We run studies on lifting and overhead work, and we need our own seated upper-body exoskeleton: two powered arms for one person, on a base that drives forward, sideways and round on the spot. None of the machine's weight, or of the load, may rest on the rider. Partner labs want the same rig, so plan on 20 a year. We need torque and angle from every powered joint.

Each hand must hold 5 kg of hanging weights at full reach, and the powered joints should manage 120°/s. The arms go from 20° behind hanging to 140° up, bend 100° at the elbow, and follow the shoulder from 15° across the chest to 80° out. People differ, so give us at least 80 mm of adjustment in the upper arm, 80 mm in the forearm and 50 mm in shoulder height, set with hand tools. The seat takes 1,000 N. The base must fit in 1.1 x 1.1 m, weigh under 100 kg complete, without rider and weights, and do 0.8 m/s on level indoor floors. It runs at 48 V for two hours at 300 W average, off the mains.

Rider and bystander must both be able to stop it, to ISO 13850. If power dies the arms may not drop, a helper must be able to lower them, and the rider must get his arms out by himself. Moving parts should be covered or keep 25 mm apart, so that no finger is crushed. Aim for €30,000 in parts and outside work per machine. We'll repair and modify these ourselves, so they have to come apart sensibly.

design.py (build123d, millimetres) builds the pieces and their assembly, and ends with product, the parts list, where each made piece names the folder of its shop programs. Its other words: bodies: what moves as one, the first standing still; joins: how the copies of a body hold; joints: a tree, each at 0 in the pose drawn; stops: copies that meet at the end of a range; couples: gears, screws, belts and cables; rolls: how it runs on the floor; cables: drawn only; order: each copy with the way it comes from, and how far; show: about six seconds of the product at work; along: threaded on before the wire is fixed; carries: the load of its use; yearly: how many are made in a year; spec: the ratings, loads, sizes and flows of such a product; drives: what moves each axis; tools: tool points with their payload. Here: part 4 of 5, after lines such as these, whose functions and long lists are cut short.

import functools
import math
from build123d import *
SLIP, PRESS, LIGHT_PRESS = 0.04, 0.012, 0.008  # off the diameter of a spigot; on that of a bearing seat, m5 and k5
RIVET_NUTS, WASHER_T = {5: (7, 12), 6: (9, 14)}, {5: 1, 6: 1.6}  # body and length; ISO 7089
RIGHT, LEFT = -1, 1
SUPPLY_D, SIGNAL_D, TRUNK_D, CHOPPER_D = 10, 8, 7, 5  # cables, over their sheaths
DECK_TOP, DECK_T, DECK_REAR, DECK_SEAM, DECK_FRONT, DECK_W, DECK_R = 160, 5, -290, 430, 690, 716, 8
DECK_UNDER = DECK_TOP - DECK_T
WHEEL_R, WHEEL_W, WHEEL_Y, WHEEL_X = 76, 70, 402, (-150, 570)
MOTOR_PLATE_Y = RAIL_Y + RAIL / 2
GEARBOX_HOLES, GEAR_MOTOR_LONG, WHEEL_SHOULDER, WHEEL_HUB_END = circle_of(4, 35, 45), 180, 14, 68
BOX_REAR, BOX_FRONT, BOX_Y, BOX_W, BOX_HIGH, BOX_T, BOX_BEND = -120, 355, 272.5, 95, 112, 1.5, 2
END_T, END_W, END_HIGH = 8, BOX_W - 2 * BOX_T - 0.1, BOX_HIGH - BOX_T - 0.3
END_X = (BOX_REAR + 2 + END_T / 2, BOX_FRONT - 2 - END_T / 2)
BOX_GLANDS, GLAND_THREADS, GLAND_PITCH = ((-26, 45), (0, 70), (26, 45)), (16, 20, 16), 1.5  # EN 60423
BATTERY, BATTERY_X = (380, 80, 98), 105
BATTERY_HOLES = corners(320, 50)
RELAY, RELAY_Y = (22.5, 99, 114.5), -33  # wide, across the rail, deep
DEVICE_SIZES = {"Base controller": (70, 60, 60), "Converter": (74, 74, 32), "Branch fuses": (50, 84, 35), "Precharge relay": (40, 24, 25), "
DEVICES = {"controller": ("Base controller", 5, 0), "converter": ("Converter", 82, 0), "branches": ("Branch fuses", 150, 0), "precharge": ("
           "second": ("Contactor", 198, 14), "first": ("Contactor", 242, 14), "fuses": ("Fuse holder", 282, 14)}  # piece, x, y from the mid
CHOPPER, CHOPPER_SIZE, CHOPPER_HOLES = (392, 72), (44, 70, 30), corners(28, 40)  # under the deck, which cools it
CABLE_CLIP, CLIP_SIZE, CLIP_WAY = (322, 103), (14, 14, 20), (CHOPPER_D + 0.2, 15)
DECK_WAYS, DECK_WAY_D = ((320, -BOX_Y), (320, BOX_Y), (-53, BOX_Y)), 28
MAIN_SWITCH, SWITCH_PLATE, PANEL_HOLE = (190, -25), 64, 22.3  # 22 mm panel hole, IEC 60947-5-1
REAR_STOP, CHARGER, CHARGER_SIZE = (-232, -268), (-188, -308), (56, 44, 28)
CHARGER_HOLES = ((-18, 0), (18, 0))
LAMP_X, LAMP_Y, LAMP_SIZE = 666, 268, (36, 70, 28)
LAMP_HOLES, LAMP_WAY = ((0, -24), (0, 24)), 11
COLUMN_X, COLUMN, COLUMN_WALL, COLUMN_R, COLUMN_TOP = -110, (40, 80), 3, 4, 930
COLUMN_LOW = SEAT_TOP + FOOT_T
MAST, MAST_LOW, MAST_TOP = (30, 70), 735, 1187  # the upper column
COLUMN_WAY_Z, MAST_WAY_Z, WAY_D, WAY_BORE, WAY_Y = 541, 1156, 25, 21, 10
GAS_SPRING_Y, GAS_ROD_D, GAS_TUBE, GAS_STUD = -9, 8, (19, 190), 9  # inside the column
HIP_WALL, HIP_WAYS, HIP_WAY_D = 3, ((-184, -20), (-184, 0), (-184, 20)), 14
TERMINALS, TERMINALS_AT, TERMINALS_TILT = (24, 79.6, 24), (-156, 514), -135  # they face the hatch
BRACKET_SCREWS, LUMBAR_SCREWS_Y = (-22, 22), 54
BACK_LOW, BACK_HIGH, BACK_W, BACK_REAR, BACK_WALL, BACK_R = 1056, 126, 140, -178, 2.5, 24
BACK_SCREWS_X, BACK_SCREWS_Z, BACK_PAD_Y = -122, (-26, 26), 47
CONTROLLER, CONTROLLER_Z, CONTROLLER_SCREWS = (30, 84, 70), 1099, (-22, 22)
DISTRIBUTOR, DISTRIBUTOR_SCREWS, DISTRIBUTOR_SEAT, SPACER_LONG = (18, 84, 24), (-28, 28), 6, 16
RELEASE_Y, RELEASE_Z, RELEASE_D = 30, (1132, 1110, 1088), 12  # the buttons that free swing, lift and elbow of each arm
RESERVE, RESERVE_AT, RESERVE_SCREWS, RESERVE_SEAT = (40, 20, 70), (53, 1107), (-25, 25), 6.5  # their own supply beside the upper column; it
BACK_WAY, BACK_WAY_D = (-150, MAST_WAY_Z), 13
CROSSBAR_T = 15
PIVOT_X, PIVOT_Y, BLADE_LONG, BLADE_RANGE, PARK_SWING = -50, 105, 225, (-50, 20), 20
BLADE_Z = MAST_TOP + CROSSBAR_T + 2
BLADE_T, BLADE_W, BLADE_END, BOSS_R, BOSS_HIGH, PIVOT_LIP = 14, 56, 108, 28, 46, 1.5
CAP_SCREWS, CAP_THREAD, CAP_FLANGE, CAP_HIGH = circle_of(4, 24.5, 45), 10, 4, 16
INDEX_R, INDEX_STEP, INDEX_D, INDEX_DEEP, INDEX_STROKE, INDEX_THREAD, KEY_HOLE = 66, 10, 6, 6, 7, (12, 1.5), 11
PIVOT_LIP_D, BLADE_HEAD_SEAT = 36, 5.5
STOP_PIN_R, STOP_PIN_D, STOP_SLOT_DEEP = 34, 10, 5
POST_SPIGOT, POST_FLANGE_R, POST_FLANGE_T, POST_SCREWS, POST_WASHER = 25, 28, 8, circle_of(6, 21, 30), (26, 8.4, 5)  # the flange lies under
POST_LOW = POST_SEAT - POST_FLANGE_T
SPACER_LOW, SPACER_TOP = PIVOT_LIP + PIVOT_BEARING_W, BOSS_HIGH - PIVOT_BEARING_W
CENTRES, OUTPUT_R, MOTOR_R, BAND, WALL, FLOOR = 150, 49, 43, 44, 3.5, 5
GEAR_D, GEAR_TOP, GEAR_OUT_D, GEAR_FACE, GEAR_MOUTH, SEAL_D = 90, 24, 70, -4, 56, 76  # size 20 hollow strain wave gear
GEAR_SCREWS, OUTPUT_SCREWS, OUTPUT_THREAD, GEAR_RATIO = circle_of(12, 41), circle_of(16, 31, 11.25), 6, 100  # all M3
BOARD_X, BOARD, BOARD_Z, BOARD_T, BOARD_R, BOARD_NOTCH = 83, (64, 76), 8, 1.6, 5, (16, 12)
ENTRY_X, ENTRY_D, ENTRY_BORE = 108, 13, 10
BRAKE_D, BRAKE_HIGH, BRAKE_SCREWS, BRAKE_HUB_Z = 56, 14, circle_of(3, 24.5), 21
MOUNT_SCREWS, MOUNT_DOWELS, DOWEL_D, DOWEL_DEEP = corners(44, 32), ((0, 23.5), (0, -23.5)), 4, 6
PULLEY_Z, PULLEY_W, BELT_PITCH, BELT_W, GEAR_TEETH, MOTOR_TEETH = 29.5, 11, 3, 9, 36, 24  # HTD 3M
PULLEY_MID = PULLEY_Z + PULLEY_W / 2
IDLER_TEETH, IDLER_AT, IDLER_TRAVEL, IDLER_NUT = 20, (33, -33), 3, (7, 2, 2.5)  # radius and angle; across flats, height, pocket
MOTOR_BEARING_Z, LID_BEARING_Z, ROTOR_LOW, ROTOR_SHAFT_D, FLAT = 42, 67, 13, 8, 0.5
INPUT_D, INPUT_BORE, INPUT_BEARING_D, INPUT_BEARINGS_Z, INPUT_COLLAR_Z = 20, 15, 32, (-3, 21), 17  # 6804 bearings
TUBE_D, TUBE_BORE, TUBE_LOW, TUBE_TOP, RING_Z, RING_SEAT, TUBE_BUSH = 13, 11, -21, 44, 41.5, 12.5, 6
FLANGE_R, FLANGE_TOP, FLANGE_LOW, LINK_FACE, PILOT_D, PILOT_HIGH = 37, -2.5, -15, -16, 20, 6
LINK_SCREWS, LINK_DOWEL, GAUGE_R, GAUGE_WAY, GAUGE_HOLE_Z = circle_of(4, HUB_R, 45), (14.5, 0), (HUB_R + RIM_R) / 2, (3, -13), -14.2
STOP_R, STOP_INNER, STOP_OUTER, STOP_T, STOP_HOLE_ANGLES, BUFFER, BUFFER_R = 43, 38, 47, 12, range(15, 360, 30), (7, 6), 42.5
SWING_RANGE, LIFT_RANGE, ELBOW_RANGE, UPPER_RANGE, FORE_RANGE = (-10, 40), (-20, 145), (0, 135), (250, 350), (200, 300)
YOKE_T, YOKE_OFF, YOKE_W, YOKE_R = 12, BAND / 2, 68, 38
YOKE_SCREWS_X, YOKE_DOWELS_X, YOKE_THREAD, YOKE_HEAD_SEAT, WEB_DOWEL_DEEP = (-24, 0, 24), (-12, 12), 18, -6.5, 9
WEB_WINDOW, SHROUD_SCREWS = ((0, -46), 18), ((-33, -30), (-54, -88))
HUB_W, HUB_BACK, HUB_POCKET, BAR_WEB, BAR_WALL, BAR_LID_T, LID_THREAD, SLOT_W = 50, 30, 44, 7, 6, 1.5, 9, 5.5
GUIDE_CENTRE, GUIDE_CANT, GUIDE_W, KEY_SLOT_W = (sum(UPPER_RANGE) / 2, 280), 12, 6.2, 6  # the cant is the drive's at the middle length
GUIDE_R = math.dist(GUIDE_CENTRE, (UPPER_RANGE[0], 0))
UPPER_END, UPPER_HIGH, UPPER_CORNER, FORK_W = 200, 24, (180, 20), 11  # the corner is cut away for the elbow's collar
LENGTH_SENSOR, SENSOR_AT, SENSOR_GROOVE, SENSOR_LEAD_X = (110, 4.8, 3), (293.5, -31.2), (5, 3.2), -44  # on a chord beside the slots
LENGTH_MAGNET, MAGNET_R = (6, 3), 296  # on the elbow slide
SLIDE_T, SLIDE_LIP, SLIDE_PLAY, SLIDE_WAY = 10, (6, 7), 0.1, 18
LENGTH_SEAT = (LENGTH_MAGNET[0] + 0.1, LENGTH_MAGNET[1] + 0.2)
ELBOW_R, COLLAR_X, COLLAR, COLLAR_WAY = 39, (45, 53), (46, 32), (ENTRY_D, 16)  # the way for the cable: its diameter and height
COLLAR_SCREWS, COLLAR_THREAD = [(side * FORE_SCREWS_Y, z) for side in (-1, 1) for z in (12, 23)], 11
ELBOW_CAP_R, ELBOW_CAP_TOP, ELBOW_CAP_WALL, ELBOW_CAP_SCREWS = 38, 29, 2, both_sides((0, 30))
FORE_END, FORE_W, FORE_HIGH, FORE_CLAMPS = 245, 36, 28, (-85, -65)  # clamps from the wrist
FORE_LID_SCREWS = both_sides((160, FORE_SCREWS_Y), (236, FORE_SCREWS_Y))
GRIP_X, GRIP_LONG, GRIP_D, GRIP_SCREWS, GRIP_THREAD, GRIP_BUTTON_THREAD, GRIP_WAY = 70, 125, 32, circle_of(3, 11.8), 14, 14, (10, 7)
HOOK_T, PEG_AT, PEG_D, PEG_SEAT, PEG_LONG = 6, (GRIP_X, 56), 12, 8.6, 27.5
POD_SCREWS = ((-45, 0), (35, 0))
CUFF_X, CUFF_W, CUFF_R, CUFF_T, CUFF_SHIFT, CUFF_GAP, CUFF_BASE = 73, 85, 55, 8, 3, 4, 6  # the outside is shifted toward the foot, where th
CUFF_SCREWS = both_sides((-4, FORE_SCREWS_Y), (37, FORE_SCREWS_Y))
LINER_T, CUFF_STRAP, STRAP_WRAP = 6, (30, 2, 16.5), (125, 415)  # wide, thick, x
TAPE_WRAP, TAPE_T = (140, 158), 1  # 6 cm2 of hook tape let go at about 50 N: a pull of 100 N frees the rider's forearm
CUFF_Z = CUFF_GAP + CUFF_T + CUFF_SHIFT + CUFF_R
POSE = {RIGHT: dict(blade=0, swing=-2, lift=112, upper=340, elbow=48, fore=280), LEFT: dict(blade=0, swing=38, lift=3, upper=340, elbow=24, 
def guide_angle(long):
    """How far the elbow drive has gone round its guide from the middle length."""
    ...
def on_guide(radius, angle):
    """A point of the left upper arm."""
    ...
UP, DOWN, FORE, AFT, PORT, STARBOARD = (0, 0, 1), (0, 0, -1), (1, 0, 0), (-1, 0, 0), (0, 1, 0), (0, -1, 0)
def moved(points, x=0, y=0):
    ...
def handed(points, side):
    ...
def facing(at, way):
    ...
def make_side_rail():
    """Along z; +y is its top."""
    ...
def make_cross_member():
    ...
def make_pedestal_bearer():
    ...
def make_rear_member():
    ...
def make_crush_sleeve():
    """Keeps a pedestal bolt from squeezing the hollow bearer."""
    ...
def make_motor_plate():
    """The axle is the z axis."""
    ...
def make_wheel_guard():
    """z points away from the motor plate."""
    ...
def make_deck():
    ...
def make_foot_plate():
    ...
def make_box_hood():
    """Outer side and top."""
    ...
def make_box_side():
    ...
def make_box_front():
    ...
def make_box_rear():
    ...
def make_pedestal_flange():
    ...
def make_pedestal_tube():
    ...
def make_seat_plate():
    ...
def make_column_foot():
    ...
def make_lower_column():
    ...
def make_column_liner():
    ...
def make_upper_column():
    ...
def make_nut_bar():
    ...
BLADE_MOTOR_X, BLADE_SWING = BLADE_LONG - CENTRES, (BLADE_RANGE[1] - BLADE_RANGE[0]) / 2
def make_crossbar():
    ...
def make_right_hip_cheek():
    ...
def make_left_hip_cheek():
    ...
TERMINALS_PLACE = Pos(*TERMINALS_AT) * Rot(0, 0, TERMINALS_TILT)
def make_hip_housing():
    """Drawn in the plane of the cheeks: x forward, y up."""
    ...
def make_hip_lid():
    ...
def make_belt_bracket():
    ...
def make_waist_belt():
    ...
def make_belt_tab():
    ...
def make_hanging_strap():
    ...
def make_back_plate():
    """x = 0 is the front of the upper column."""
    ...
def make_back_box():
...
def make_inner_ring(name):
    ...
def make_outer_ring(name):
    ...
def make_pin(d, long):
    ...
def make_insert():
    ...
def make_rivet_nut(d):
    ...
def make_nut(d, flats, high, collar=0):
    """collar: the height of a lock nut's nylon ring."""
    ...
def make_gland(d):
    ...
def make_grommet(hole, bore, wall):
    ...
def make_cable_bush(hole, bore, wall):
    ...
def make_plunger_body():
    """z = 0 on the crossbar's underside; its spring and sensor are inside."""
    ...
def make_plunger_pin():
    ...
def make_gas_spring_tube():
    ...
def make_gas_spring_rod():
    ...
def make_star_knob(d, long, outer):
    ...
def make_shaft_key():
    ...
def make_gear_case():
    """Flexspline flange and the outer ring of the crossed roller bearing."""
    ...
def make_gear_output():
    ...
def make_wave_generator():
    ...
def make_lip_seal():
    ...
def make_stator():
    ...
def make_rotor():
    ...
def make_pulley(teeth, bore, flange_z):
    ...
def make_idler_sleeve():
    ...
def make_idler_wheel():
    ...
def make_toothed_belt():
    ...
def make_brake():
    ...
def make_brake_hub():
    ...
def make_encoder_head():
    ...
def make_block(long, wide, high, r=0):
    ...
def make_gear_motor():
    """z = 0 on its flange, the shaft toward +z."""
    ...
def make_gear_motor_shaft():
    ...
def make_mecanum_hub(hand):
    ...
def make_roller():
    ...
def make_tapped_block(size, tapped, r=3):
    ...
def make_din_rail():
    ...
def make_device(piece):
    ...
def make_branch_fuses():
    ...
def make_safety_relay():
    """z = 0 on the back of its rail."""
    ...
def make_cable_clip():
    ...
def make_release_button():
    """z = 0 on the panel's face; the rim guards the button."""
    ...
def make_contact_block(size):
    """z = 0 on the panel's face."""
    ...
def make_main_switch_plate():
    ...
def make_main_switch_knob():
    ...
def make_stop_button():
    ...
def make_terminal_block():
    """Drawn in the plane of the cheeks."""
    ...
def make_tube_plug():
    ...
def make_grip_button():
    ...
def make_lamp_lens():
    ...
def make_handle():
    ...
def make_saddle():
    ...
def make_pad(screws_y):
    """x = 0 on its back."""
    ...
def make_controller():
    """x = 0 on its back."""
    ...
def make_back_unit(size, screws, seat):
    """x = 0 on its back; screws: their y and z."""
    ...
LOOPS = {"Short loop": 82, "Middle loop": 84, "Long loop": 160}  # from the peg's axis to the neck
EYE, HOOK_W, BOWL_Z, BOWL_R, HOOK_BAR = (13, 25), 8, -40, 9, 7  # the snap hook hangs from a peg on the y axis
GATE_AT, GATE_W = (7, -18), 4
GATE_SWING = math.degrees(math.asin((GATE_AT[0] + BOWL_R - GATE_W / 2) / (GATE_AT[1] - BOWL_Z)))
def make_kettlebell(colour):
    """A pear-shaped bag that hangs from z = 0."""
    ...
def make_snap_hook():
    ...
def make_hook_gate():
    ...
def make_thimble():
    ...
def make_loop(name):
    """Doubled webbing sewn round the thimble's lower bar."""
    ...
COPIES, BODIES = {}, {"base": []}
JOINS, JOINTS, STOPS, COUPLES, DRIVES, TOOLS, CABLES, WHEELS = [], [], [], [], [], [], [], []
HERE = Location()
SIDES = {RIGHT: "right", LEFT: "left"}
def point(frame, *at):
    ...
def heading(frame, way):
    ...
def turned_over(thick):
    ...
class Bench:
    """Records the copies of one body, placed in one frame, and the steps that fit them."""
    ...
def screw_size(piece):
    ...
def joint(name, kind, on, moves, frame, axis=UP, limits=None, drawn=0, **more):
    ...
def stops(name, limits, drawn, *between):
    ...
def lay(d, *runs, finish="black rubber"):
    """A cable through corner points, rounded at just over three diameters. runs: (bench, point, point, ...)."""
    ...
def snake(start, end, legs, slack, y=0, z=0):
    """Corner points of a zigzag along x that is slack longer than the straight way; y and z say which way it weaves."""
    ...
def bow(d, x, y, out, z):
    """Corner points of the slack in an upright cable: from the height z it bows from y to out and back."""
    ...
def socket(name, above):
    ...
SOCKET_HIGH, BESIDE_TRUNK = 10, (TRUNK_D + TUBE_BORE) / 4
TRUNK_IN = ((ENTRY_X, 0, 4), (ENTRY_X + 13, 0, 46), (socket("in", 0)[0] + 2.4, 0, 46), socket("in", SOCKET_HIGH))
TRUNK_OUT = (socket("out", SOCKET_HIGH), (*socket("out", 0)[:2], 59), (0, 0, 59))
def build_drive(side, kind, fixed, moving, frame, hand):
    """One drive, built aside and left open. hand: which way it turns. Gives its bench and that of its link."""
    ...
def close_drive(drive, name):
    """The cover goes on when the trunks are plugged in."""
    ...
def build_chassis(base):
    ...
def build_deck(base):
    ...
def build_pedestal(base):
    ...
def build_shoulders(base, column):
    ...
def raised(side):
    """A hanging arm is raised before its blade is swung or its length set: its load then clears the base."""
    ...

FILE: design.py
def build_blade(base, side, pin):
    body, drawn = SIDES[side] + " blade", POSE[side]["blade"]
    blade = base.on(body, Pos(PIVOT_X, side * PIVOT_Y, BLADE_Z) * Rot(0, 0, side * (90 - drawn)))
    fixed = blade.on("shoulders")
    fixed.put("Pivot post", HERE, DOWN, 70)
    fixed.screws("Cap screw M6x20", POST_SCREWS, POST_LOW, DOWN)  # at 8 kN each the flange stays shut to 400 N m; arm and load give 100
    boss = blade.aside()
    link = boss.put("Blade link")
    boss.bearing("6004", PIVOT_LIP, "shoulders", body, UP)
    boss.on("shoulders").put("Pivot spacer", HERE, UP, 60)
    boss.bearing("6004", SPACER_TOP, "shoulders", body, UP)
    blade.mount(body, boss, UP, 60)
    fixed.put("Pivot washer", Pos(0, 0, BOSS_HIGH), UP, 10)
    fixed.screws("Cap screw M8x20", [(0, 0)], BOSS_HIGH + POST_WASHER[2])
    blade.put("Pivot cap", Pos(0, 0, BOSS_HIGH), UP, 20)
    blade.screws("Cap screw M3x10", CAP_SCREWS, BOSS_HIGH + CAP_FLANGE)
    swing, _ = build_drive(side, "Swing", body, SIDES[side] + " yoke", blade.frame * Pos(BLADE_LONG, 0, BLADE_T) * Rot(0, 0, 180), side)
    blade.mount(SIDES[side] + " swing drive", swing, UP, 40)
    blade.screws("Cap screw M5x20", moved(MOUNT_SCREWS, BLADE_MOTOR_X), BLADE_HEAD_SEAT, DOWN, path=[(0, 0, -50), (250, 0, 0)])
    index, lock = base.on("shoulders", Pos(PIVOT_X, side * (PIVOT_Y + INDEX_R), MAST_TOP)), body + " plunger"
    sleeve, bolt = index.copy("Plunger body"), index.copy("Plunger pin", Pos(0, 0, -INDEX_STROKE), lock)  # in its rest position: it pins the blade only while the machine is parked
    index.step([sleeve, bolt], DOWN, 30)
    joint(lock, "slide", "shoulders", lock, index.frame, DOWN, (0, INDEX_STROKE), INDEX_STROKE, holds_by=[bolt, sleeve])
    stops(lock, (0, INDEX_STROKE), INDEX_STROKE, bolt, sleeve)
    joint(body, "hinge", "shoulders", body, blade.frame, (0, 0, -side), BLADE_RANGE, drawn, after=raised(side))  # it floats; its axis is upright, so no weight turns it
    stops(body, BLADE_RANGE, drawn, link, pin)
    return swing


def build_forearm(fore, side):
    """Gives the wrist's bench."""
    word, long = SIDES[side], POSE[side]["fore"]
    root = fore.aside()
    bracket = root.put("Elbow bracket")
    root.put("Cable bush", facing((COLLAR_X[0], 0, COLLAR_WAY[1]), FORE), AFT, 12, (bracket, "press"))
    fore_bar = root.put("Forearm bar", HERE, FORE, 20)
    root.into("Cap screw M4x16", [((COLLAR_X[0], y, z), FORE) for y, z in COLLAR_SCREWS])
    fore.mount(word + " forearm", root, UP, 20)
    fore.screws("Cap screw M6x16", LINK_SCREWS, BAR_WEB)
    fore.put("Elbow cap", HERE, UP, 30)
    fore.screws("Cap screw M3x10", ELBOW_CAP_SCREWS, BAR_WEB + 4, travel=30)
    wrist = fore.aside(word + " wrist", fore.frame * Pos(long, 0, 0))
    wrist_slide = wrist.put("Wrist slide")
    wrist.put("Load bracket", HERE if side == RIGHT else turned_over(HOOK_T), UP, 20)
    wrist.put("Hand grip", Pos(GRIP_X, 0, HOOK_T), UP, 20)
    wrist.screws("Cap screw M4x25", moved(GRIP_SCREWS, GRIP_X), -SLIDE_T, DOWN)
    wrist.put("Grip stop button", Pos(GRIP_X, 0, HOOK_T + GRIP_LONG), UP, 30)
    wrist.put("Wrist pod", HERE, DOWN, 50)
    wrist.screws("Cap screw M3x10", POD_SCREWS, -SLIDE_T - 4, DOWN)
    fore.mount(word + " wrist", wrist, DOWN, 40)
    clamps = fore.on(wrist.body, wrist.frame).clamps(5, [(x, 0) for x in FORE_CLAMPS], BAR_WEB)
    fore.put("Forearm lid", Pos(0, 0, FORE_HIGH), UP, 10)
    fore.screws("Button screw M3x8", FORE_LID_SCREWS, FORE_HIGH + BAR_LID_T)
    cuff = fore.on(frame=fore.frame * Pos(CUFF_X, 0, FORE_HIGH + BAR_LID_T + CUFF_Z))
    hand = HERE if side == RIGHT else Rot(0, 0, 180)
    shell = cuff.put(word.capitalize() + " cuff shell", HERE, UP, 10)
    cuff.screws("Button screw M4x16", CUFF_SCREWS, CUFF_BASE - CUFF_Z)
    cuff.put("Cuff liner", hand, FORE, 90, (shell, "glue"))
    band = Pos(CUFF_STRAP[2], 0, -CUFF_SHIFT) * hand
    cuff.put("Hook tape", band, heading(hand * Rot(sum(TAPE_WRAP) / 2, 0, 0), DOWN), 10, (shell, "glue"))
    cuff.put("Cuff strap", band, None, join=(shell, "glue"), in_place="threaded")  # its end between the feet is bonded over 90 mm, the other tears off the hook tape
    joint(word + " forearm length", "slide", fore.body, wrist.body, wrist.frame * Pos(FORE_CLAMPS[0], 0, 0), FORE, FORE_RANGE, long, holds_by=[wrist_slide, fore_bar])
    stops(word + " forearm length", FORE_RANGE[:1], long, clamps[0], fore_bar)
    stops(word + " forearm length", FORE_RANGE[1:], long, clamps[1], fore_bar)
    return wrist


def build_arm(base, side, pin):
    """Built aside, each drive wired before it is closed, and hung on the swing drive."""
    pose, word = POSE[side], SIDES[side]
    yoke_body, upper_body, slide_body, fore_body = (f"{word} {part}" for part in ("yoke", "upper arm", "elbow slide", "forearm"))
    swing = build_blade(base, side, pin)
    yoke = base.on(yoke_body, Pos(*point(swing.frame, 0, 0, LINK_FACE)) * Rot(0, 0, side * (pose["swing"] - pose["blade"])))
    top = yoke.aside(frame=yoke.frame * Rot(0, 0, 90 + side * 90))
    top.put("Yoke flange")
    plate = top.on(frame=yoke.frame * Pos(0, -side * YOKE_EDGE_Y + YOKE_T / 2, 0) * Plane.XZ.location)
    web = plate.put("Yoke web", HERE, STARBOARD, 20)
    top.several("Dowel 4x12", [Pos(x, YOKE_EDGE_Y, -YOKE_T - DOWEL_DEEP) for x in YOKE_DOWELS_X], UP, 25, (web, "press"))
    top.screws("Cap screw M6x20", [(x, YOKE_EDGE_Y) for x in YOKE_SCREWS_X], YOKE_HEAD_SEAT)

    drive, link = build_drive(side, "Lift", yoke_body, upper_body, yoke.frame * lift_drive_place(side), -side)
    lift, upper = top.on(frame=drive.frame), top.on(upper_body, link.frame)
    lift.mount(word + " lift drive", drive, UP, 40)
    lift.screws("Button screw M5x20", moved(MOUNT_SCREWS, CENTRES), -YOKE_T, DOWN)
    bar = upper.aside()
    upper_bar = bar.put(word.capitalize() + " upper arm bar")
    along, ends = guide_angle(pose["upper"]), (-GUIDE_SWING, GUIDE_SWING)
    centre, sensor_at, elbow_at = handed([GUIDE_CENTRE, on_guide(*SENSOR_AT), on_guide(GUIDE_R, along)], side)
    sensor = bar.on(frame=upper.frame * Pos(*sensor_at) * Rot(0, 0, side * SENSOR_AT[1]))
    sensor.put("Length sensor", Pos(0, 0, SENSOR_GROOVE[1] - LENGTH_SENSOR[2]), DOWN, 10, (upper_bar, "glue"))  # bedded in silicone, which also fills the hole round its lead
    upper.mount(word + " upper arm", bar, UP, 20)
    upper.screws("Cap screw M6x16", LINK_SCREWS, BAR_WEB)
    inner_face = upper.frame * Pos(*elbow_at, -SLIDE_T) * Rot(0, 0, side * (along - GUIDE_CANT)) * Rot(0, 180, 0)
    elbow, fore = build_drive(side, "Elbow", slide_body, fore_body, inner_face, -side)
    slide = elbow.on(frame=inner_face * Rot(180, 0, 0))
    elbow_slide = slide.put("Elbow slide", HERE if side == LEFT else turned_over(SLIDE_T), UP, 20)
    slide.screws("Countersunk screw M5x20", moved(MOUNT_SCREWS, CENTRES), SLIDE_T)
    slide.put("Length magnet", Pos(MAGNET_AT[0], side * MAGNET_AT[1], SLIDE_T - LENGTH_SEAT[1]), UP, 10, (elbow_slide, "glue"))
    wrist = build_forearm(fore, side)
    close_drive(elbow, word + " elbow")
    upper.mount(word + " elbow drive", elbow, DOWN, 60)
    clamps = upper.on(slide_body, slide.frame).clamps(6, handed(ELBOW_CLAMPS, side), SLIDE_T + BAR_WEB)  # their friction holds 78 N m, the slots' walls the rest; arm and load give 41
    upper.put("Upper arm lid", Pos(0, 0, UPPER_HIGH) * (HERE if side == LEFT else turned_over(BAR_LID_T)), UP, 10)
    upper.screws("Button screw M3x8", handed(UPPER_LID_SCREWS, side), UPPER_HIGH + BAR_LID_T)
    # At every length the lift ends on its shielded stops. The length sensor tells the controller the cant, which it takes off the elbow's angle and limits
    joint(word + " upper length", "hinge", upper_body, slide_body, upper.frame * Pos(*centre), (0, 0, side), ends, along, holds_by=[elbow_slide, upper_bar], after=raised(side))
    stops(word + " upper length", ends[:1], along, clamps[0], upper_bar)
    stops(word + " upper length", ends[1:], along, clamps[-1], upper_bar)
    close_drive(lift, word + " lift")

    yoke.mount(word + " arm", top, DOWN, 20)
    yoke.screws("Cap screw M6x20", LINK_SCREWS, -YOKE_T, DOWN)
    skirt = yoke.aside()
    shroud = skirt.put(word.capitalize() + " shroud")
    skirt.into("Insert M3", [((x, -side * YOKE_OFF, z), (0, side, 0)) for x, z in SHROUD_SCREWS], 6, join=(shroud, "press"))
    yoke.mount(word + " shroud", skirt, (0, side, 0), 90)
    yoke.into("Cap screw M3x16", [((x, -side * (YOKE_OFF + YOKE_T), z), (0, side, 0)) for x, z in SHROUD_SCREWS])
    close_drive(base.on(swing.body, swing.frame), word + " swing")
    peg_at = PEG_AT[0], -side * PEG_AT[1]
    peg = hang_loads(base.on(wrist.body, wrist.frame * Pos(*peg_at, 0)), side)
    TOOLS.append({"on": peg, "at": point(wrist.frame, *peg_at, -PEG_LONG / 2), "payload_kg": 5})

    shoulders, deep = base.on("shoulders"), UPPER_HIGH - TRUNK_D / 2 - 0.5
    lay(TRUNK_D, (shoulders, (BACK_WAY[0], side * DISTRIBUTOR[1] / 2, BACK_WAY[1]), (BACK_WAY[0], side * 100, BACK_WAY[1])), (swing, (ENTRY_X + 25, side * -45, -52), (ENTRY_X, 0, -34), *TRUNK_IN))
    x, y, z = BACK_WAY[0], side * (PIVOT_Y + INDEX_R), BACK_WAY[1] + 5
    lay(2, (shoulders, (PIVOT_X - 8, y, MAST_TOP - 3), (PIVOT_X - 30, y, MAST_TOP - 3), (COLUMN_X, side * 100, MAST_TOP - 3), (x, side * 80, z), (x, side * DISTRIBUTOR[1] / 2, z)))
    (x, z), y = on_lift_drive([(ENTRY_X, 0)])[0], -side * 44
    lay(TRUNK_D, (swing, *TRUNK_OUT), (yoke, (0, 0, WEB_WINDOW[0][1] + 2), (0, y, WEB_WINDOW[0][1] + 2), (x, y, z)), (lift, *TRUNK_IN))
    lay(TRUNK_D, (lift, *TRUNK_OUT), (upper, (0, 0, deep), (66, side * -6, deep), (124, side * 40, deep)), (slide, (ENTRY_X + 42, side * -9, SLIDE_T + deep), (ENTRY_X, 0, SLIDE_T + deep)), (elbow, *TRUNK_IN))
    x, y = SENSOR_LEAD_X, side * BESIDE_TRUNK
    lay(1, (sensor, (x, 0, SENSOR_GROOVE[1]), (x, 0, deep)), (upper, (46, side * 17, deep), (24, y, 10), (0, y, 10), (0, y, LINK_FACE - 48)),
        (lift, (4, -6, 57), (82, -22, 52), (98, -24, 26), (*socket("length", 0)[:2], 26), socket("length", 6)), finish="grey plastic")
    weave = snake((62, 0, COLLAR_WAY[1] + 1), (pose["fore"] + FORE_CLAMPS[0] - 15, 0, COLLAR_WAY[1] + 1), 6, FORE_RANGE[1] - pose["fore"] + 20, 0.7, 0.7)
    lay(3, (elbow, *TRUNK_OUT), (fore, (0, 0, COLLAR_WAY[1]), *weave), (wrist, (-20, 0, 16), (GRIP_X, 0, HOOK_T + GRIP_WAY[0]), (GRIP_X, 0, HOOK_T + GRIP_LONG - 24)))


LOADS = {RIGHT: (("Purple", "Middle loop", 0), ("Green", "Short loop", 31)), LEFT: (("Purple", "Long loop", 0), (None, None, 0))}  # bell, its loop, how far it leans


def hang_loads(wrist, side):
    """Two snap hooks with their gates opposed, each on a spool of one through bolt. Gives the first spool."""
    pegs = []
    for k, (colour, loop, lean) in enumerate(LOADS[side]):
        name, place = f"{SIDES[side]} {('inner', 'outer')[k]} hook", facing((0, 0, -k * PEG_LONG), DOWN)
        hook = wrist.aside(name, Pos(*point(wrist.frame * place, 0, 0, PEG_SEAT / 2)) * Rot(0, 0, side * (POSE[side]["swing"] - POSE[side]["blade"])) * Rot(0, -lean, 0) * Rot(0, 0, 180 * k))
        bow, gate = hook.copy("Snap hook"), hook.copy("Hook gate", body=name + " gate")
        hook.step([bow, gate], UP, 0)
        if colour:
            bell = [hook.copy(colour + " thimble"), hook.copy(loop), hook.copy(colour + " kettlebell", Pos(0, 0, -LOOPS[loop]))]
            hook.step(bell, UP, 0, path=[heading(hook.frame, way) for way in ((0, 0, BOWL_R + HOOK_BAR / 2 + 1), (40, 0, 0))], aside={gate: heading(hook.frame, (0, 20, 0))})
            JOINS.append([bell[0], bow, "linked"])
        pegs.append(hook.on(wrist.body, wrist.frame).put("Load peg", place, DOWN, 20))
        wrist.mount(name, hook, DOWN, 120)
        joint(name, "hinge", wrist.body, name, hook.frame, (STARBOARD, PORT)[k], slack=True)
        joint(name + " gate", "hinge", name, name + " gate", hook.frame * Pos(GATE_AT[0], 0, GATE_AT[1]), PORT, (0, round(GATE_SWING, 1)), holds_by=[gate, bow])
    wrist.screws("Cap screw M6x70", [(0, 0)], -2 * PEG_LONG, DOWN)
    wrist.put("Lock nut M6", Pos(0, 0, HOOK_T), UP, 12)
    return pegs[0]


def wire_base(base):
    under, rear = 112, END_X[0] - END_T / 2
    (front_x, _), _, (rear_x, _) = DECK_WAYS
    controller = DEVICES["controller"][1] - DEVICE_SIZES["Base controller"][0] / 2
    relay = END_X[1] - END_T / 2 - RELAY[2] - 4

    def rising(name, dx, y, high):
        """From a device's top terminal up to the level on which its cable runs."""
        piece, x, _ = DEVICES[name]
        return (x + dx, BOX_Y + y, DECK_TOP + DEVICE_SIZES[piece][2]), (x + dx, BOX_Y + y, DECK_TOP + high)

    def from_relay(y, high, run):
        return (relay, BOX_Y + RELAY_Y + y, DECK_TOP + high), (relay - run, BOX_Y + RELAY_Y + y, DECK_TOP + high)

    def descending(dx, y, high, low):
        """Through the left box's front way."""
        return (front_x + dx, BOX_Y + y, DECK_TOP + high), (front_x + dx, BOX_Y + y, low)

    x, y = MAIN_SWITCH
    for d, finish in ((0, "red plastic"), (7, "black plastic")):
        lay(6, (base, (BATTERY_X + BATTERY[0] / 2, d - BOX_Y, 215), (front_x, d - BOX_Y, 215), (front_x, d - BOX_Y, under + d), (x, -130, under + d), (x, y - 24, under + d)), finish=finish)
        lay(6, (base, *rising("fuses", 0, d, 56), *descending(0, d, 56, under + d), (x, 130, under + d), (x, y + 24, under + d)), finish=finish)
    links = (("fuses", 10, "first", 12, 24, 6, 78, "red"), ("first", 4, "second", 10, 14, 6, 78, "red"), ("second", -10, "branches", 0, 24, 6, 78, "red"), ("fuses", 0, "branches", 10, 36, 6, 78, "black"),
             ("fuses", -8, "converter", 20, -10, 3, 68, "black"))  # from and to, each with its terminal's x; y, size, height, colour
    for a, ax, b, bx, y, d, high, colour in links:
        lay(d, (base, *rising(a, ax, y, high), *rising(b, bx, y, high)[::-1]), finish=colour + " plastic")
    for a, ay, b, by, high in (("precharge", -28, "second", -6, 66), ("precharge", -38, "first", -6, 72), ("converter", 22, "controller", 22, 70), ("controller", 16, "branches", 16, 74)):
        lay(2, (base, *rising(a, -10, ay, high), *rising(b, -10, by, high)[::-1]), finish="grey plastic")
    for y, high, name, dx, to in ((8, 84, "first", -16, -12), (8, 78, "second", 6, -12), (-8, 78, "converter", 0, -30), (-2, 78, "controller", 20, -26), (-8, 60, "precharge", 8, -41)):
        lay(2, (base, *from_relay(y, high, 9), *rising(name, dx, to, high)[::-1]), finish="grey plastic")
    plug = MOTOR_PLATE_Y - GEAR_MOTOR_LONG
    for side, d in ((RIGHT, -3.5), (LEFT, 3.5)):
        lay(6, (base, *rising("branches", 14, d, 92), *descending(6.5, d, 92, 95 + d), (480, side * 110, WHEEL_R), (WHEEL_X[1], side * 110, WHEEL_R), (WHEEL_X[1], side * plug, WHEEL_R)))
        lay(6, (base, *rising("branches", -16, d, 84), (rear_x - 2, BOX_Y + d, DECK_TOP + 84), (rear_x - 2, BOX_Y + d, 95 - d), (-90, side * 110, WHEEL_R), (WHEEL_X[0], side * 110, WHEEL_R), (WHEEL_X[0], side * plug, WHEEL_R)))
        lay(3, (base, *rising("controller", 0, d / 2 - 9, 102), *descending(d / 2 - 3, -7, 102, 104), (600, side * 230, 118), (LAMP_X, side * LAMP_Y, 118), (LAMP_X, side * LAMP_Y, DECK_TOP)))
    (x, y), z = CABLE_CLIP, DECK_UNDER - CLIP_WAY[1]
    lay(CHOPPER_D, (base, *rising("branches", 20, 10, 86), *descending(-6.5, 3, 86, z - 2), (x, y + 30, z), (x, CHOPPER[1], z), (CHOPPER[0] - CHOPPER_SIZE[0] / 2, CHOPPER[1], z)))
    lay(4, (base, *from_relay(2, 86, 100), (rear_x + 6, BOX_Y - 4, DECK_TOP + 76), (rear_x + 6, BOX_Y, 116), (-200, 0, 116), (REAR_STOP[0], -200, 122), (REAR_STOP[0], REAR_STOP[1] + 15, 122)))

    def through_gland(side, k):
        """From outside the box to what the cable ends on."""
        y, z = side * BOX_Y + BOX_GLANDS[k][0], DECK_TOP + BOX_GLANDS[k][1]
        inside = [(BATTERY_X - BATTERY[0] / 2, y, z)] if side == RIGHT else [(rear + 20, y, z), (controller - 15, BOX_Y + BOX_GLANDS[k][0] * 0.6, 212), (controller, BOX_Y + BOX_GLANDS[k][0] * 0.6, 212)]
        return (rear - 70, y, z), *inside

    strip = base.on(frame=Plane.XZ.location * TERMINALS_PLACE)
    (x_in, _, z_in), (x_out, _, z_out) = (point(strip.frame, side * TERMINALS[0] / 2, -TERMINALS[2] / 2, 0) for side in (1, -1))
    drops = [((x_in, y, z_in), (x, y, z_in + x - x_in), (x, y, 425)) for x, y in HIP_WAYS]
    lay(SIGNAL_D, (base, *drops[0], (-262, -160, 210), *through_gland(RIGHT, 2)))
    lay(SIGNAL_D, (base, *drops[1], (-258, -112, 196), (-170, -70, 170), (-120, 40, 200), (-225, 150, 172), *through_gland(LEFT, 0)))
    lay(SUPPLY_D, (base, *drops[2], (-120, 130, 400), (60, 180, 365), (-40, 205, 295), (-80, 205, 215), (-215, 205, 200), (rear - 95, *through_gland(LEFT, 1)[0][1:]), (rear + 20, BOX_Y, DECK_TOP + BOX_GLANDS[1][1]),
            (rear + 58, BOX_Y, DECK_TOP + 98), *rising("branches", -6, 0, 98)[::-1]))
    lay(SIGNAL_D, (base, *through_gland(RIGHT, 1)[::-1], (-222, -150, 222), (-232, -60, 186), (-215, 25, 228), (-245, 140, 190), (-250, 250, 205), *through_gland(LEFT, 2)))
    (_, y, z), battery = through_gland(RIGHT, 0)
    lay(5, (base, battery, (CHARGER[0] + 14, y, z), (CHARGER[0] + 14, y, DECK_TOP + CHARGER_SIZE[2])))
    top, block, z = base.on("shoulders"), COLUMN_X - MAST[0] / 2 - SPACER_LONG, COLUMN_WAY_Z
    for d, y, low, high, slack in ((SUPPLY_D, WAY_Y + 4.5, 11, 6.5, [(-31, 575)]), (SIGNAL_D, WAY_Y - 5, 1, 4, [(32, 590), (27, 760)])):  # y; x in the lower and the upper column; bows
        lower, *upper = [bow(d, COLUMN_X + x, y, *at) for x, at in zip((low, -high), slack)]
        lay(d, (base, (x_out, y, z_out), (x_out + z - z_out, y, z), (COLUMN_X + low, y, z), *lower[:-1]),
            (top, lower[-1], *sum(upper, []), (COLUMN_X + high, y, MAST_LOW + 180 * len(upper) - 15), (COLUMN_X + high, y, MAST_WAY_Z + 2), (block, y, MAST_WAY_Z + 2)))
    lay(4, (top, (block - 8, 0, MAST_WAY_Z - DISTRIBUTOR[2] / 2), (block - 8, 0, CONTROLLER_Z + CONTROLLER[2] / 2)), finish="grey plastic")
    for side in SIDES:
        for k, z in enumerate(RELEASE_Z):
            x, y = BACK_REAR + 12, side * (RELEASE_Y - 12 - 3 * k)
            lay(2, (top, (block - DISTRIBUTOR[0], y, MAST_WAY_Z - 8), (x, y, MAST_WAY_Z - 8), (x, y, z), (x, side * (RELEASE_Y - 5), z)), finish="grey plastic")  # three cores
    (y, z), x = RESERVE_AT, block - 3
    lay(3, (top, (x, y, z + RESERVE[2] / 2), (x, y, MAST_WAY_Z + 8), (x, DISTRIBUTOR[1] / 2, MAST_WAY_Z + 8)), finish="grey plastic")  # 24 V in, 48 V out and their return


def build_robot():
    base = Bench("base")
    build_chassis(base)
    build_deck(base)
    pins = build_shoulders(base, build_pedestal(base))
    for side in SIDES:
        build_arm(base, side, pins[side])
    wire_base(base)
    return base.steps


def copies(piece, shape):
    return [place * shape for place in COPIES[piece]]


def screws(piece):
    return copies(piece, make_screw(*screw_size(piece)))


ORDER = build_robot()

if __name__ == "__main__":
    assembly = Compound(children=[
        *copies("Side rail", make_side_rail()),  # Side rail
        *copies("Rear member", make_rear_member()),  # Rear member
        *copies("Cross member", make_cross_member()),  # Cross member
        *copies("Pedestal bearer", make_pedestal_bearer()),  # Pedestal bearer
        *copies("Crush sleeve", make_crush_sleeve()),  # Crush sleeve
        *copies("Motor plate", make_motor_plate()),  # Motor plate
        *copies("Rivet nut M6", make_rivet_nut(6)),  # Rivet nut M6
        *copies("Tube plug", make_tube_plug()),  # Tube plug
        *copies("Gear motor", make_gear_motor()),  # Gear motor
        *copies("Gear motor shaft", make_gear_motor_shaft()),  # Gear motor shaft
        *copies("Right-hand wheel hub", make_mecanum_hub(RIGHT)),  # Right-hand wheel hub
        *copies("Right-hand roller", make_roller()),  # Right-hand roller
        *copies("Wheel washer", make_ring(22, 5.3, 2)),  # Wheel washer
        *copies("Wheel guard", make_wheel_guard()),  # Wheel guard
        *copies("Left-hand wheel hub", make_mecanum_hub(LEFT)),  # Left-hand wheel hub
        *copies("Left-hand roller", make_roller()),  # Left-hand roller
        *copies("Deck", make_deck()),  # Deck
        *copies("Deck grommet", make_grommet(DECK_WAY_D, 22, DECK_T)),  # Deck grommet
        *copies("Box rear", make_box_rear()),  # Box rear
        *copies("Box front", make_box_front()),  # Box front
        *copies("Cable gland M16", make_gland(16)),  # Cable gland M16
        *copies("Cable gland M20", make_gland(20)),  # Cable gland M20
        *copies("Battery", make_tapped_block(BATTERY, BATTERY_HOLES)),  # Battery
        *copies("Charging socket", make_tapped_block(CHARGER_SIZE, CHARGER_HOLES)),  # Charging socket
        *copies("DIN rail", make_din_rail()),  # DIN rail
        *copies("Base controller", make_device("Base controller")),  # Base controller
        *copies("Safety relay", make_safety_relay()),  # Safety relay
        *copies("Precharge relay", make_device("Precharge relay")),  # Precharge relay
        *copies("Converter", make_device("Converter")),  # Converter
        *copies("Brake chopper", make_tapped_block(CHOPPER_SIZE, CHOPPER_HOLES)),  # Brake chopper
        *copies("Cable clip", make_cable_clip()),  # Cable clip
        *copies("Branch fuses", make_branch_fuses()),  # Branch fuses
        *copies("Contactor", make_device("Contactor")),  # Contactor
        *copies("Fuse holder", make_device("Fuse holder")),  # Fuse holder
        *copies("Main switch block", make_contact_block((48, 48, 50))),  # Main switch block
        *copies("Main switch plate", make_main_switch_plate()),  # Main switch plate
        *copies("Main switch knob", make_main_switch_knob()),  # Main switch knob
        *copies("Stop button contacts", make_contact_block((30, 30, 42))),  # Stop button contacts
        *copies("Stop button", make_stop_button()),  # Stop button
        *copies("Box side", make_box_side()),  # Box side
        *copies("Box hood", make_box_hood()),  # Box hood
        *copies("Handle", make_handle()),  # Handle
        *copies("Foot plate", make_foot_plate()),  # Foot plate
        *copies("Lamp bush", make_cable_bush(LAMP_WAY, 3.2, DECK_T - 2)),  # Lamp bush
        *copies("Lamp", make_tapped_block(LAMP_SIZE, LAMP_HOLES, 5)),  # Lamp
        *copies("Lamp lens", make_lamp_lens()),  # Lamp lens
        *copies("Pedestal flange", make_pedestal_flange()),  # Pedestal flange
        *copies("Pedestal tube", make_pedestal_tube()),  # Pedestal tube
        *copies("Seat plate", make_seat_plate()),  # Seat plate
        *copies("Lock nut M8", make_nut(8, 13, 6.8, 2.4)),  # Lock nut M8
        *copies("Saddle", make_saddle()),  # Saddle
        *copies("Column foot", make_column_foot()),  # Column foot
        *copies("Lower column", make_lower_column()),  # Lower column
        *copies("Rivet nut M5", make_rivet_nut(5)),  # Rivet nut M5
        *copies("Column bush", make_cable_bush(WAY_D, WAY_BORE, COLUMN_WALL)),  # Column bush
        *copies("Hip housing", make_hip_housing()),  # Hip housing
        *copies("Insert M3", make_insert()),  # Insert M3
        *copies("Hip bush", make_cable_bush(HIP_WAY_D, SIGNAL_D, HIP_WALL)),  # Hip bush
        *copies("Supply bush", make_cable_bush(HIP_WAY_D, SUPPLY_D, HIP_WALL)),  # Supply bush
        *copies("Terminal block", make_terminal_block()),  # Terminal block
        *copies("Left hip cheek", make_left_hip_cheek()),  # Left hip cheek
        *copies("Right hip cheek", make_right_hip_cheek()),  # Right hip cheek
        *copies("Hip lid", make_hip_lid()),  # Hip lid
        *copies("Belt bracket", make_belt_bracket()),  # Belt bracket
        *copies("Washer M5", make_ring(10, 5.3, WASHER_T[5])),  # Washer M5
        *copies("Washer M6", make_ring(12, 6.4, WASHER_T[6])),  # Washer M6
        *copies("Waist belt", make_waist_belt()),  # Waist belt
        *copies("Hanging strap", make_hanging_strap()),  # Hanging strap
        *copies("Belt tab", make_belt_tab()),  # Belt tab
        *copies("Lumbar pad", make_pad(LUMBAR_SCREWS_Y)),  # Lumbar pad
        *copies("Column liner", make_column_liner()),  # Column liner
        *copies("Gas spring rod", make_gas_spring_rod()),  # Gas spring rod
        *copies("Gas spring tube", make_gas_spring_tube()),  # Gas spring tube
        *copies("Upper column", make_upper_column()),  # Upper column
        *copies("Crossbar", make_crossbar()),  # Crossbar

        *copies("Back plate", make_back_plate()),  # Back plate
        *copies("Nut bar", make_nut_bar()),  # Nut bar
        *copies("Back pad", make_pad(BACK_PAD_Y)),  # Back pad
        *copies("Motion controller", make_controller()),  # Motion controller
        *copies("Distribution block", make_back_unit(DISTRIBUTOR, [(y, 0) for y in DISTRIBUTOR_SCREWS], DISTRIBUTOR_SEAT)),  # Distribution block
        *copies("Release supply", make_back_unit(RESERVE, [(0, z) for z in RESERVE_SCREWS], RESERVE_SEAT)),  # Release supply
        *copies("Back box", make_back_box()),  # Back box
        *copies("Release button", make_release_button()),  # Release button
        *copies("Release button nut", make_nut(RELEASE_D, 14, 3)),  # Release button nut
        *copies("Stop pin", make_pin(STOP_PIN_D, 20)),  # Stop pin
        *copies("Knob washer", make_ring(24, 8.4, 2)),  # Knob washer
        *copies("Height knob", make_star_knob(8, 20, 40)),  # Height knob
        *copies("Pivot post", make_pivot_post()),  # Pivot post
        *copies("Pivot washer", make_ring(*POST_WASHER)),  # Pivot washer
        *copies("Blade link", make_blade_link()),  # Blade link
        *copies("Bearing 6004 inner ring", make_inner_ring("6004")),  # Bearing 6004 inner ring
        *copies("Bearing 6004 outer ring", make_outer_ring("6004")),  # Bearing 6004 outer ring
        *copies("Pivot spacer", make_pivot_spacer()),  # Pivot spacer
        *copies("Pivot cap", make_pivot_cap()),  # Pivot cap
        *copies("Drive housing", make_drive_housing()),  # Drive housing
        *copies("Lip seal", make_lip_seal()),  # Lip seal
        *copies("Cable bush", make_cable_bush(ENTRY_D, ENTRY_BORE, FLOOR)),  # Cable bush
        *copies("Dowel 4x12", make_pin(DOWEL_D, 12)),  # Dowel 4x12
        *copies("Gear case", make_gear_case()),  # Gear case
        *copies("Gear output", make_gear_output()),  # Gear output
        *copies("Input shaft", make_input_shaft()),  # Input shaft
        *copies("Tube bush", make_ring(INPUT_BORE + 0.02, TUBE_D + 0.06, TUBE_BUSH)),  # Tube bush
        *copies("Bearing 6804 inner ring", make_inner_ring("6804")),  # Bearing 6804 inner ring
        *copies("Bearing 6804 outer ring", make_outer_ring("6804")),  # Bearing 6804 outer ring
        *copies("Gear bridge", make_gear_bridge()),  # Gear bridge
        *copies("Thin nut M4", make_nut(4, *IDLER_NUT[:2])),  # Thin nut M4
        *copies("Gear pulley", make_pulley(GEAR_TEETH, INPUT_D, PULLEY_Z)),  # Gear pulley
        *copies("Shaft key", make_shaft_key()),  # Shaft key
        *copies("Wave generator", make_wave_generator()),  # Wave generator
        *copies("Thermal pad", make_block(38, 14, BOARD_Z - FLOOR + 0.5)),  # Thermal pad
        *copies("Driver board", make_driver_board()),  # Driver board
        *copies("Encoder board", make_encoder_board()),  # Encoder board
        *copies("Brake", make_brake()),  # Brake
        *copies("Toothed belt", make_toothed_belt()),  # Toothed belt
        *copies("Idler sleeve", make_idler_sleeve()),  # Idler sleeve
        *copies("Idler wheel", make_idler_wheel()),  # Idler wheel
        *copies("Motor can", make_motor_can()),  # Motor can
        *copies("Stator", make_stator()),  # Stator
        *copies("Rotor shaft", make_rotor_shaft()),  # Rotor shaft
        *copies("Rotor", make_rotor()),  # Rotor
        *copies("Encoder magnet", make_pin(6, 2.5)),  # Encoder magnet
        *copies("Bearing 6900 inner ring", make_inner_ring("6900")),  # Bearing 6900 inner ring
        *copies("Bearing 6900 outer ring", make_outer_ring("6900")),  # Bearing 6900 outer ring
        *copies("Bearing 688 inner ring", make_inner_ring("688")),  # Bearing 688 inner ring
        *copies("Bearing 688 outer ring", make_outer_ring("688")),  # Bearing 688 outer ring
        *copies("Wave washer", make_ring(15.8, 12.5, 0.9)),  # Wave washer
        *copies("Motor lid", make_motor_lid()),  # Motor lid
        *copies("Motor pulley", make_pulley(MOTOR_TEETH, ROTOR_SHAFT_D, PULLEY_Z + PULLEY_W - 0.75)),  # Motor pulley
        *copies("Brake hub", make_brake_hub()),  # Brake hub
        *copies("Torque flange", make_torque_flange()),  # Torque flange
        *copies("Strain gauge", make_block(4, 4, 0.3)),  # Strain gauge
        *copies("Cable tube", make_cable_tube()),  # Cable tube
        *copies("Encoder ring", make_ring(29, RING_SEAT + SLIP, TUBE_TOP - RING_Z)),  # Encoder ring
        *copies("Spacer", make_ring(5, 3.2, SPACER_LONG)),  # Spacer
        *copies("Encoder head", make_encoder_head()),  # Encoder head
        *copies("Drive cover", make_drive_cover()),  # Drive cover
        *copies("Swing stop", make_swing_stop()),  # Swing stop
        *copies("Stop buffer", make_block(*BUFFER, STOP_T)),  # Stop buffer
        *copies("Stop shield", make_stop_shield()),  # Stop shield
        *copies("Plunger body", make_plunger_body()),  # Plunger body
        *copies("Plunger pin", make_plunger_pin()),  # Plunger pin
        *copies("Yoke flange", make_yoke_flange()),  # Yoke flange
        *copies("Yoke web", make_yoke_web()),  # Yoke web
        *copies("Lift stop", make_lift_stop()),  # Lift stop
        *copies("Right shroud", make_right_shroud()),  # Right shroud
        *copies("Right upper arm bar", make_right_upper_arm_bar()),  # Right upper arm bar
        *copies("Left upper arm bar", make_left_upper_arm_bar()),  # Left upper arm bar
        *copies("Length sensor", make_block(*LENGTH_SENSOR)),  # Length sensor
        *copies("Elbow stop", make_elbow_stop()),  # Elbow stop
        *copies("Elbow slide", make_elbow_slide()),  # Elbow slide
        *copies("Length magnet", make_pin(*LENGTH_MAGNET)),  # Length magnet
        *copies("Upper arm lid", make_upper_arm_lid()),  # Upper arm lid
        *copies("Elbow bracket", make_elbow_bracket()),  # Elbow bracket
        *copies("Forearm bar", make_forearm_bar()),  # Forearm bar
        *copies("Elbow cap", make_elbow_cap()),  # Elbow cap
        *copies("Wrist slide", make_wrist_slide()),  # Wrist slide
        *copies("Load bracket", make_load_bracket()),  # Load bracket
        *copies("Hand grip", make_hand_grip()),  # Hand grip
        *copies("Grip stop button", make_grip_button()),  # Grip stop button
        *copies("Wrist pod", make_wrist_pod()),  # Wrist pod
        *copies("Forearm lid", make_forearm_lid()),  # Forearm lid
        *copies("Right cuff shell", make_right_cuff_shell()),  # Right cuff shell
        *copies("Left cuff shell", make_left_cuff_shell()),  # Left cuff shell
        *copies("Cuff liner", make_cuff_liner()),  # Cuff liner
        *copies("Hook tape", make_hook_tape()),  # Hook tape
        *copies("Cuff strap", make_cuff_strap()),  # Cuff strap
        *copies("Load peg", make_load_peg()),  # Load peg
        *copies("Snap hook", make_snap_hook()),  # Snap hook
        *copies("Hook gate", make_hook_gate()),  # Hook gate
        *copies("Lock nut M6", make_nut(6, 10, 5.2, 1.8)),  # Lock nut M6
        *copies("Purple thimble", make_thimble()),  # Purple thimble
        *copies("Middle loop", make_loop("Middle loop")),  # Middle loop
        *copies("Purple kettlebell", make_kettlebell("Purple")),  # Purple kettlebell
        *copies("Green thimble", make_thimble()),  # Green thimble
        *copies("Short loop", make_loop("Short loop")),  # Short loop
        *copies("Green kettlebell", make_kettlebell("Green")),  # Green kettlebell
        *copies("Left shroud", make_left_shroud()),  # Left shroud
        *copies("Long loop", make_loop("Long loop")),  # Long loop
        *screws("Button screw M3x16, thread lock"),  # Button screw M3x16, thread lock
        *screws("Button screw M3x6, thread lock"),  # Button screw M3x6, thread lock
        *screws("Button screw M3x8, thread lock"),  # Button screw M3x8, thread lock
        *screws("Button screw M4x10, thread lock"),  # Button screw M4x10, thread lock
        *screws("Button screw M4x16, thread lock"),  # Button screw M4x16, thread lock
        *screws("Button screw M5x10, thread lock"),  # Button screw M5x10, thread lock
        *screws("Button screw M5x16, thread lock"),  # Button screw M5x16, thread lock
        *screws("Button screw M5x20, thread lock"),  # Button screw M5x20, thread lock
        *screws("Button screw M5x6, thread lock"),  # Button screw M5x6, thread lock
        *screws("Button screw M6x12, thread lock"),  # Button screw M6x12, thread lock
        *screws("Button screw M6x16, thread lock"),  # Button screw M6x16, thread lock
        *screws("Cap screw M3x10, thread lock"),  # Cap screw M3x10, thread lock
        *screws("Cap screw M3x12, thread lock"),  # Cap screw M3x12, thread lock
        *screws("Cap screw M3x16, thread lock"),  # Cap screw M3x16, thread lock
        *screws("Cap screw M3x25, thread lock"),  # Cap screw M3x25, thread lock
        *screws("Cap screw M3x25, nylon patch"),  # Cap screw M3x25, nylon patch
        *screws("Cap screw M3x40, thread lock"),  # Cap screw M3x40, thread lock
        *screws("Cap screw M3x8, thread lock"),  # Cap screw M3x8, thread lock
        *screws("Cap screw M4x16, thread lock"),  # Cap screw M4x16, thread lock
        *screws("Cap screw M4x25, thread lock"),  # Cap screw M4x25, thread lock
        *screws("Cap screw M5x12, nylon patch"),  # Cap screw M5x12, nylon patch
        *screws("Cap screw M5x12, thread lock"),  # Cap screw M5x12, thread lock
        *screws("Cap screw M5x16, length clamp"),  # Cap screw M5x16, length clamp
        *screws("Cap screw M5x16, thread lock"),  # Cap screw M5x16, thread lock
        *screws("Cap screw M5x20, thread lock"),  # Cap screw M5x20, thread lock
        *screws("Cap screw M6x16, thread lock"),  # Cap screw M6x16, thread lock
        *screws("Cap screw M6x18, length clamp"),  # Cap screw M6x18, length clamp
        *screws("Cap screw M6x20, thread lock"),  # Cap screw M6x20, thread lock
        *screws("Cap screw M6x25, thread lock"),  # Cap screw M6x25, thread lock
        *screws("Cap screw M6x70"),  # Cap screw M6x70
        *screws("Cap screw M8x20, thread lock"),  # Cap screw M8x20, thread lock
        *screws("Cap screw M8x55"),  # Cap screw M8x55
        *screws("Countersunk screw M3x18, thread lock"),  # Countersunk screw M3x18, thread lock
        *screws("Countersunk screw M3x8, thread lock"),  # Countersunk screw M3x8, thread lock
        *screws("Countersunk screw M5x20, thread lock"),  # Countersunk screw M5x20, thread lock
        *screws("Set screw M3x3, thread lock"),  # Set screw M3x3, thread lock
        *screws("Set screw M3x5, thread lock"),  # Set screw M3x5, thread lock
    ])

AL, SHEET, STEEL, SILVER, BLACK, PALE, CHARCOAL = "aluminium 6061-T6", "aluminium 5052-H32", "mild steel S235", "aluminium", "black anodised", "#c4ccce paint", "#24272a plastic"
MADE = {
    (STEEL, PALE): ("Side rail", "Cross member", "Rear member", "Crush sleeve", "Motor plate"),
    ("steel S355", PALE): ("Pedestal bearer",),
    (STEEL, "zinc steel"): ("Nut bar",),
    (STEEL, "black paint"): ("Load bracket",),
    ("steel C45", "blackened steel"): ("Pivot post", "Pivot spacer", "Load peg", "Rotor shaft", "Input shaft"),
    (SHEET, PALE): ("Box hood", "Box side"),
    (SHEET, SILVER): ("Wheel guard",),
    (SHEET, BLACK): ("Back plate", "Upper arm lid", "Forearm lid", "Hip lid"),
    (AL, SILVER): ("Deck", "Foot plate", "Box front", "Box rear", "Pedestal flange", "Pedestal tube", "Seat plate", "Right hip cheek", "Left hip cheek", "Pivot cap", "Blade link", "Elbow bracket", "Drive housing", "Motor can", "Motor lid", "Gear bridge", "Stop shield"),
    ("stainless steel 304", "steel"): ("Cable tube",),
    (AL, BLACK): ("Column foot", "Lower column", "Upper column", "Crossbar", "Yoke flange", "Yoke web", "Right upper arm bar", "Left upper arm bar", "Elbow slide", "Forearm bar", "Wrist slide", "Hand grip", "Swing stop", "Lift stop", "Elbow stop"),
    ("aluminium 7075-T6", SILVER): ("Torque flange",),
    ("PA12", CHARCOAL): ("Column liner", "Hip housing", "Belt bracket", "Back box", "Drive cover", "Right shroud", "Left shroud", "Elbow cap", "Wrist pod", "Right cuff shell", "Left cuff shell"),
    ("fabric", "black fabric"): ("Waist belt", "Belt tab", "Cuff strap"),
    ("fabric", "#4fa878 fabric"): ("Hanging strap",),
    ("foam", "black foam"): ("Cuff liner",),
    ("FR4", "green plastic"): ("Driver board", "Encoder board"),
}


def bought(name, material, finish, grams, *threads, **more):
    return {"bought": name, "material": material, "finish": finish, "grams": grams, **({"threads": list(threads)} if threads else {}), **more}


def thread(d, start, end, male=False, pitch=None):
    return {"male": male, "d": d, "pitch": pitch or {3: 0.5, 5: 0.8, 6: 1, 8: 1.25}[d], "from": list(start), "to": list(end)}


def tapped(points, d, low, high):
    return [thread(d, (x, y, low), (x, y, high)) for x, y in points]


GEAR = "hollow strain wave reducer size 20, 100:1, with crossed roller bearing"
BRAKE = "spring-applied brake 56 x 14, 48 V 5 W, 0.6 N m"
MOTOR = "frameless BLDC motor 60 x 14, 48 V 200 W, 0.55 N m"
GEAR_MOTOR = "servo gear motor 48 V 200 W with driver, encoder, spring-applied brake that slips at 0.28 N m, and planetary gearbox 20:1, long shaft"
RING = "absolute magnetic ring encoder 29 mm, 18 bit"
SWITCH, STOP, LAMP = "rotary emergency-off switch 2-pole 63 A 60 V DC", "emergency stop button 22 mm, two NC contacts", "LED marker lamp 24 V 3 W"
IDLER_UNIT, HOOK = "toothed idler HTD 3M, 20 teeth, on ball bearings, 4 mm bore", "snap hook with a spring gate and a 13 mm eye, 150 kg"
PLUNGER = "spring index plunger M12 x 1.5 with a hardened 6 mm pin, a rest position and a 24 V position sensor"
GAS_SPRING = "gas spring 8/19, 270 N, 150 stroke, with a long rod, 785 extended"
RELEASE = "guarded push button 12 mm, momentary changeover, 48 V 2 A"
PANEL_MALE, PANEL_FEMALE = thread(22, (0, 0, 0), (0, 0, -DECK_T - 10), True, 1.5), thread(22, (0, 0, -DECK_T), (0, 0, -DECK_T - 12), False, 1.5)
BOUGHT = {
    "Gear case": bought(GEAR, "steel", "steel", 330),
    "Gear output": bought(GEAR, "steel", "steel", 370, *tapped(OUTPUT_SCREWS, 3, GEAR_FACE, GEAR_FACE + OUTPUT_THREAD)),
    "Wave generator": bought(GEAR, "steel", "steel", 110),
    "Stator": bought(MOTOR, "steel", "copper", 190),
    "Rotor": bought(MOTOR, "steel", "blackened steel", 62),
    "Brake": bought(BRAKE, "steel", "zinc steel", 150),
    "Brake hub": bought(BRAKE, "steel", "steel", 11, thread(3, (9, 0, BRAKE_HUB_Z + 3.5), (4, 0, BRAKE_HUB_Z + 3.5))),
    "Gear pulley": bought("pulley HTD 3M, 36 teeth, 9 wide", "aluminium", SILVER, 19, thread(3, (15.5, 0, PULLEY_MID), (INPUT_D / 2, 0, PULLEY_MID))),
    "Motor pulley": bought("pulley HTD 3M, 24 teeth, 9 wide", "aluminium", SILVER, 9, thread(3, (10, 0, PULLEY_MID), (ROTOR_SHAFT_D / 2, 0, PULLEY_MID))),
    "Toothed belt": bought("toothed belt HTD 393-3M-9, 3 mm pitch", "rubber", "black rubber", 9),
    "Idler sleeve": bought(IDLER_UNIT, "steel", "steel", 5),
    "Idler wheel": bought(IDLER_UNIT, "aluminium", SILVER, 5),
    "Thin nut M4": {"bought": "ISO4035 M4"},
    "Tube bush": bought("dry-running polymer bush 13 x 15 x 6", "acetal (POM)", "#d9c46a plastic", 0.4),
    "Length sensor": bought("magnetic position sensor for a 5 mm slot, 105 mm, 24 V, 0 to 10 V out", "PA6", "black plastic", 6),
    "Length magnet": {"bought": "MAGNET 6x3"},
    "Hook tape": bought("self-adhesive hook tape 30 x 20", "fabric", "black fabric", 0.3),
    "Lip seal": bought("lip seal 70 x 76 x 4", "rubber NBR", "black rubber", 6),
    "Shaft key": bought("parallel key DIN 6885 A 3 x 3 x 10", "steel", "steel", 0.7),
    "Wave washer": bought("bearing preload wave washer 12.5 x 15.8", "spring steel", "steel", 0.2, flexible=True),
    "Encoder magnet": {"bought": "MAGNET 6x2.5"},
    "Encoder ring": bought(RING, "steel", "blackened steel", 9),
    "Encoder head": bought(RING, "FR4", "green paint", 4),
    "Strain gauge": bought("foil strain gauge, shear pattern, half bridge, 350 ohm", "polyimide", "#c98a2b plastic", 0.01),
    "Spacer": bought("spacer sleeve 3.2 x 5 x 16", "aluminium", SILVER, 0.5),
    "Thermal pad": bought("thermal gap pad 3.5 mm", "silicone", "grey rubber", 3),
    "Stop buffer": bought("hard urethane buffer pad 7 x 12 x 6, 70 Shore D", "TPU", "black rubber", 0.6),
    "Hip bush": bought("strain relief bush for an 8 mm cable in a 14 mm hole", "rubber", "black rubber", 1),
    "Supply bush": bought("strain relief bush for a 10 mm cable in a 14 mm hole", "rubber", "black rubber", 1),
    "Deck grommet": bought("grommet for a 28 mm hole", "rubber", "black rubber", 4),
    **{f"Bearing {size} {ring} ring": {"bought": "BEARING " + size} for size in BEARINGS for ring in ("inner", "outer")},
    **{piece: {"bought": f"{STANDARDS[piece.split()[0]]} {piece.split()[2].strip(',')}"} for piece in COPIES if " screw M" in piece},
    "Dowel 4x12": {"bought": "ISO2338 4x12"},
    "Stop pin": bought("hardened dowel pin ISO 8734 10 x 20", "steel", "steel", 12),
    **{f"Washer M{d}": {"bought": f"ISO7089 M{d}"} for d in WASHER_T},
    "Insert M3": {"bought": "INSERT M3x4"},
    "Lock nut M8": {"bought": "ISO7040 M8"},
    "Lock nut M6": {"bought": "ISO7040 M6"},
    "Cable gland M16": {"bought": "GLAND M16"},
    "Cable gland M20": bought("cable gland M20 x 1.5 for cables of 6 to 12 mm", "PA6", "black plastic", 11, thread(20, (0, 0, 0), (0, 0, -END_T), True, GLAND_PITCH)),
    "Knob washer": bought("large washer ISO 7093 M8", "steel", "zinc steel", 6),
    "Pivot washer": bought("hardened heavy washer 8.4 x 26 x 5", "steel", "blackened steel", 19),
    "Wheel washer": bought("shaft end washer 5.3 x 22 x 2", "steel", "zinc steel", 6),
    "Height knob": bought("star knob DIN 6336, M8 x 20", "PA6", "black plastic", 25, thread(8, (0, 0, 0), (0, 0, -20), True)),
    "Plunger body": bought(PLUNGER, "steel", "blackened steel", 17, thread(INDEX_THREAD[0], (0, 0, 0), (0, 0, CROSSBAR_T - 1), True, INDEX_THREAD[1])),
    "Plunger pin": bought(PLUNGER, "steel", "black plastic", 14),
    "Gas spring tube": bought(GAS_SPRING, "steel", "black paint", 130, *tapped([(0, 0)], 6, MAST_TOP, MAST_TOP - 13)),
    "Gas spring rod": bought(GAS_SPRING, "steel", "chrome", 245, thread(6, (0, 0, COLUMN_LOW), (0, 0, COLUMN_LOW - GAS_STUD), True)),
    "Snap hook": bought(HOOK, "aluminium", "black anodised", 24),
    "Hook gate": bought(HOOK, "aluminium", SILVER, 3),
    "Gear motor": bought(GEAR_MOTOR, "aluminium", "black paint", 2100, *tapped(GEARBOX_HOLES, 5, 0, -12)),
    "Gear motor shaft": bought(GEAR_MOTOR, "steel", "steel", 200, *tapped([(0, 0)], 5, WHEEL_HUB_END - 1, WHEEL_HUB_END - 16)),
    **{f"{hand}-hand wheel hub": bought(f"mecanum wheel 152 mm, {hand.lower()} hand, 75 kg", "steel", SILVER, 1000) for hand in ("Right", "Left")},
    **{f"{hand}-hand roller": bought(f"mecanum wheel 152 mm, {hand.lower()} hand, 75 kg", "TPU", "#c4b82e plastic", 60) for hand in ("Right", "Left")},
    "Tube plug": bought("ribbed plug for 30 x 30 tube", "LDPE", "black plastic", 5),
    "Battery": bought("lithium-ion battery 48 V 15 Ah in a case, 60 A, with protection board, thermistor, 80 A fuse, and a charging port with its own 10 A fuse and blocking diode", "aluminium", "#2a4f9a plastic", 4600, *tapped(BATTERY_HOLES, 5, 0, 10)),
    "Charging socket": bought("charging socket with cap, 54.6 V 10 A", "PA6", "black plastic", 60, *tapped(CHARGER_HOLES, 5, 0, 10)),
    "DIN rail": bought("equipment rail TS 35 x 7.5", "steel", "zinc steel", 32),
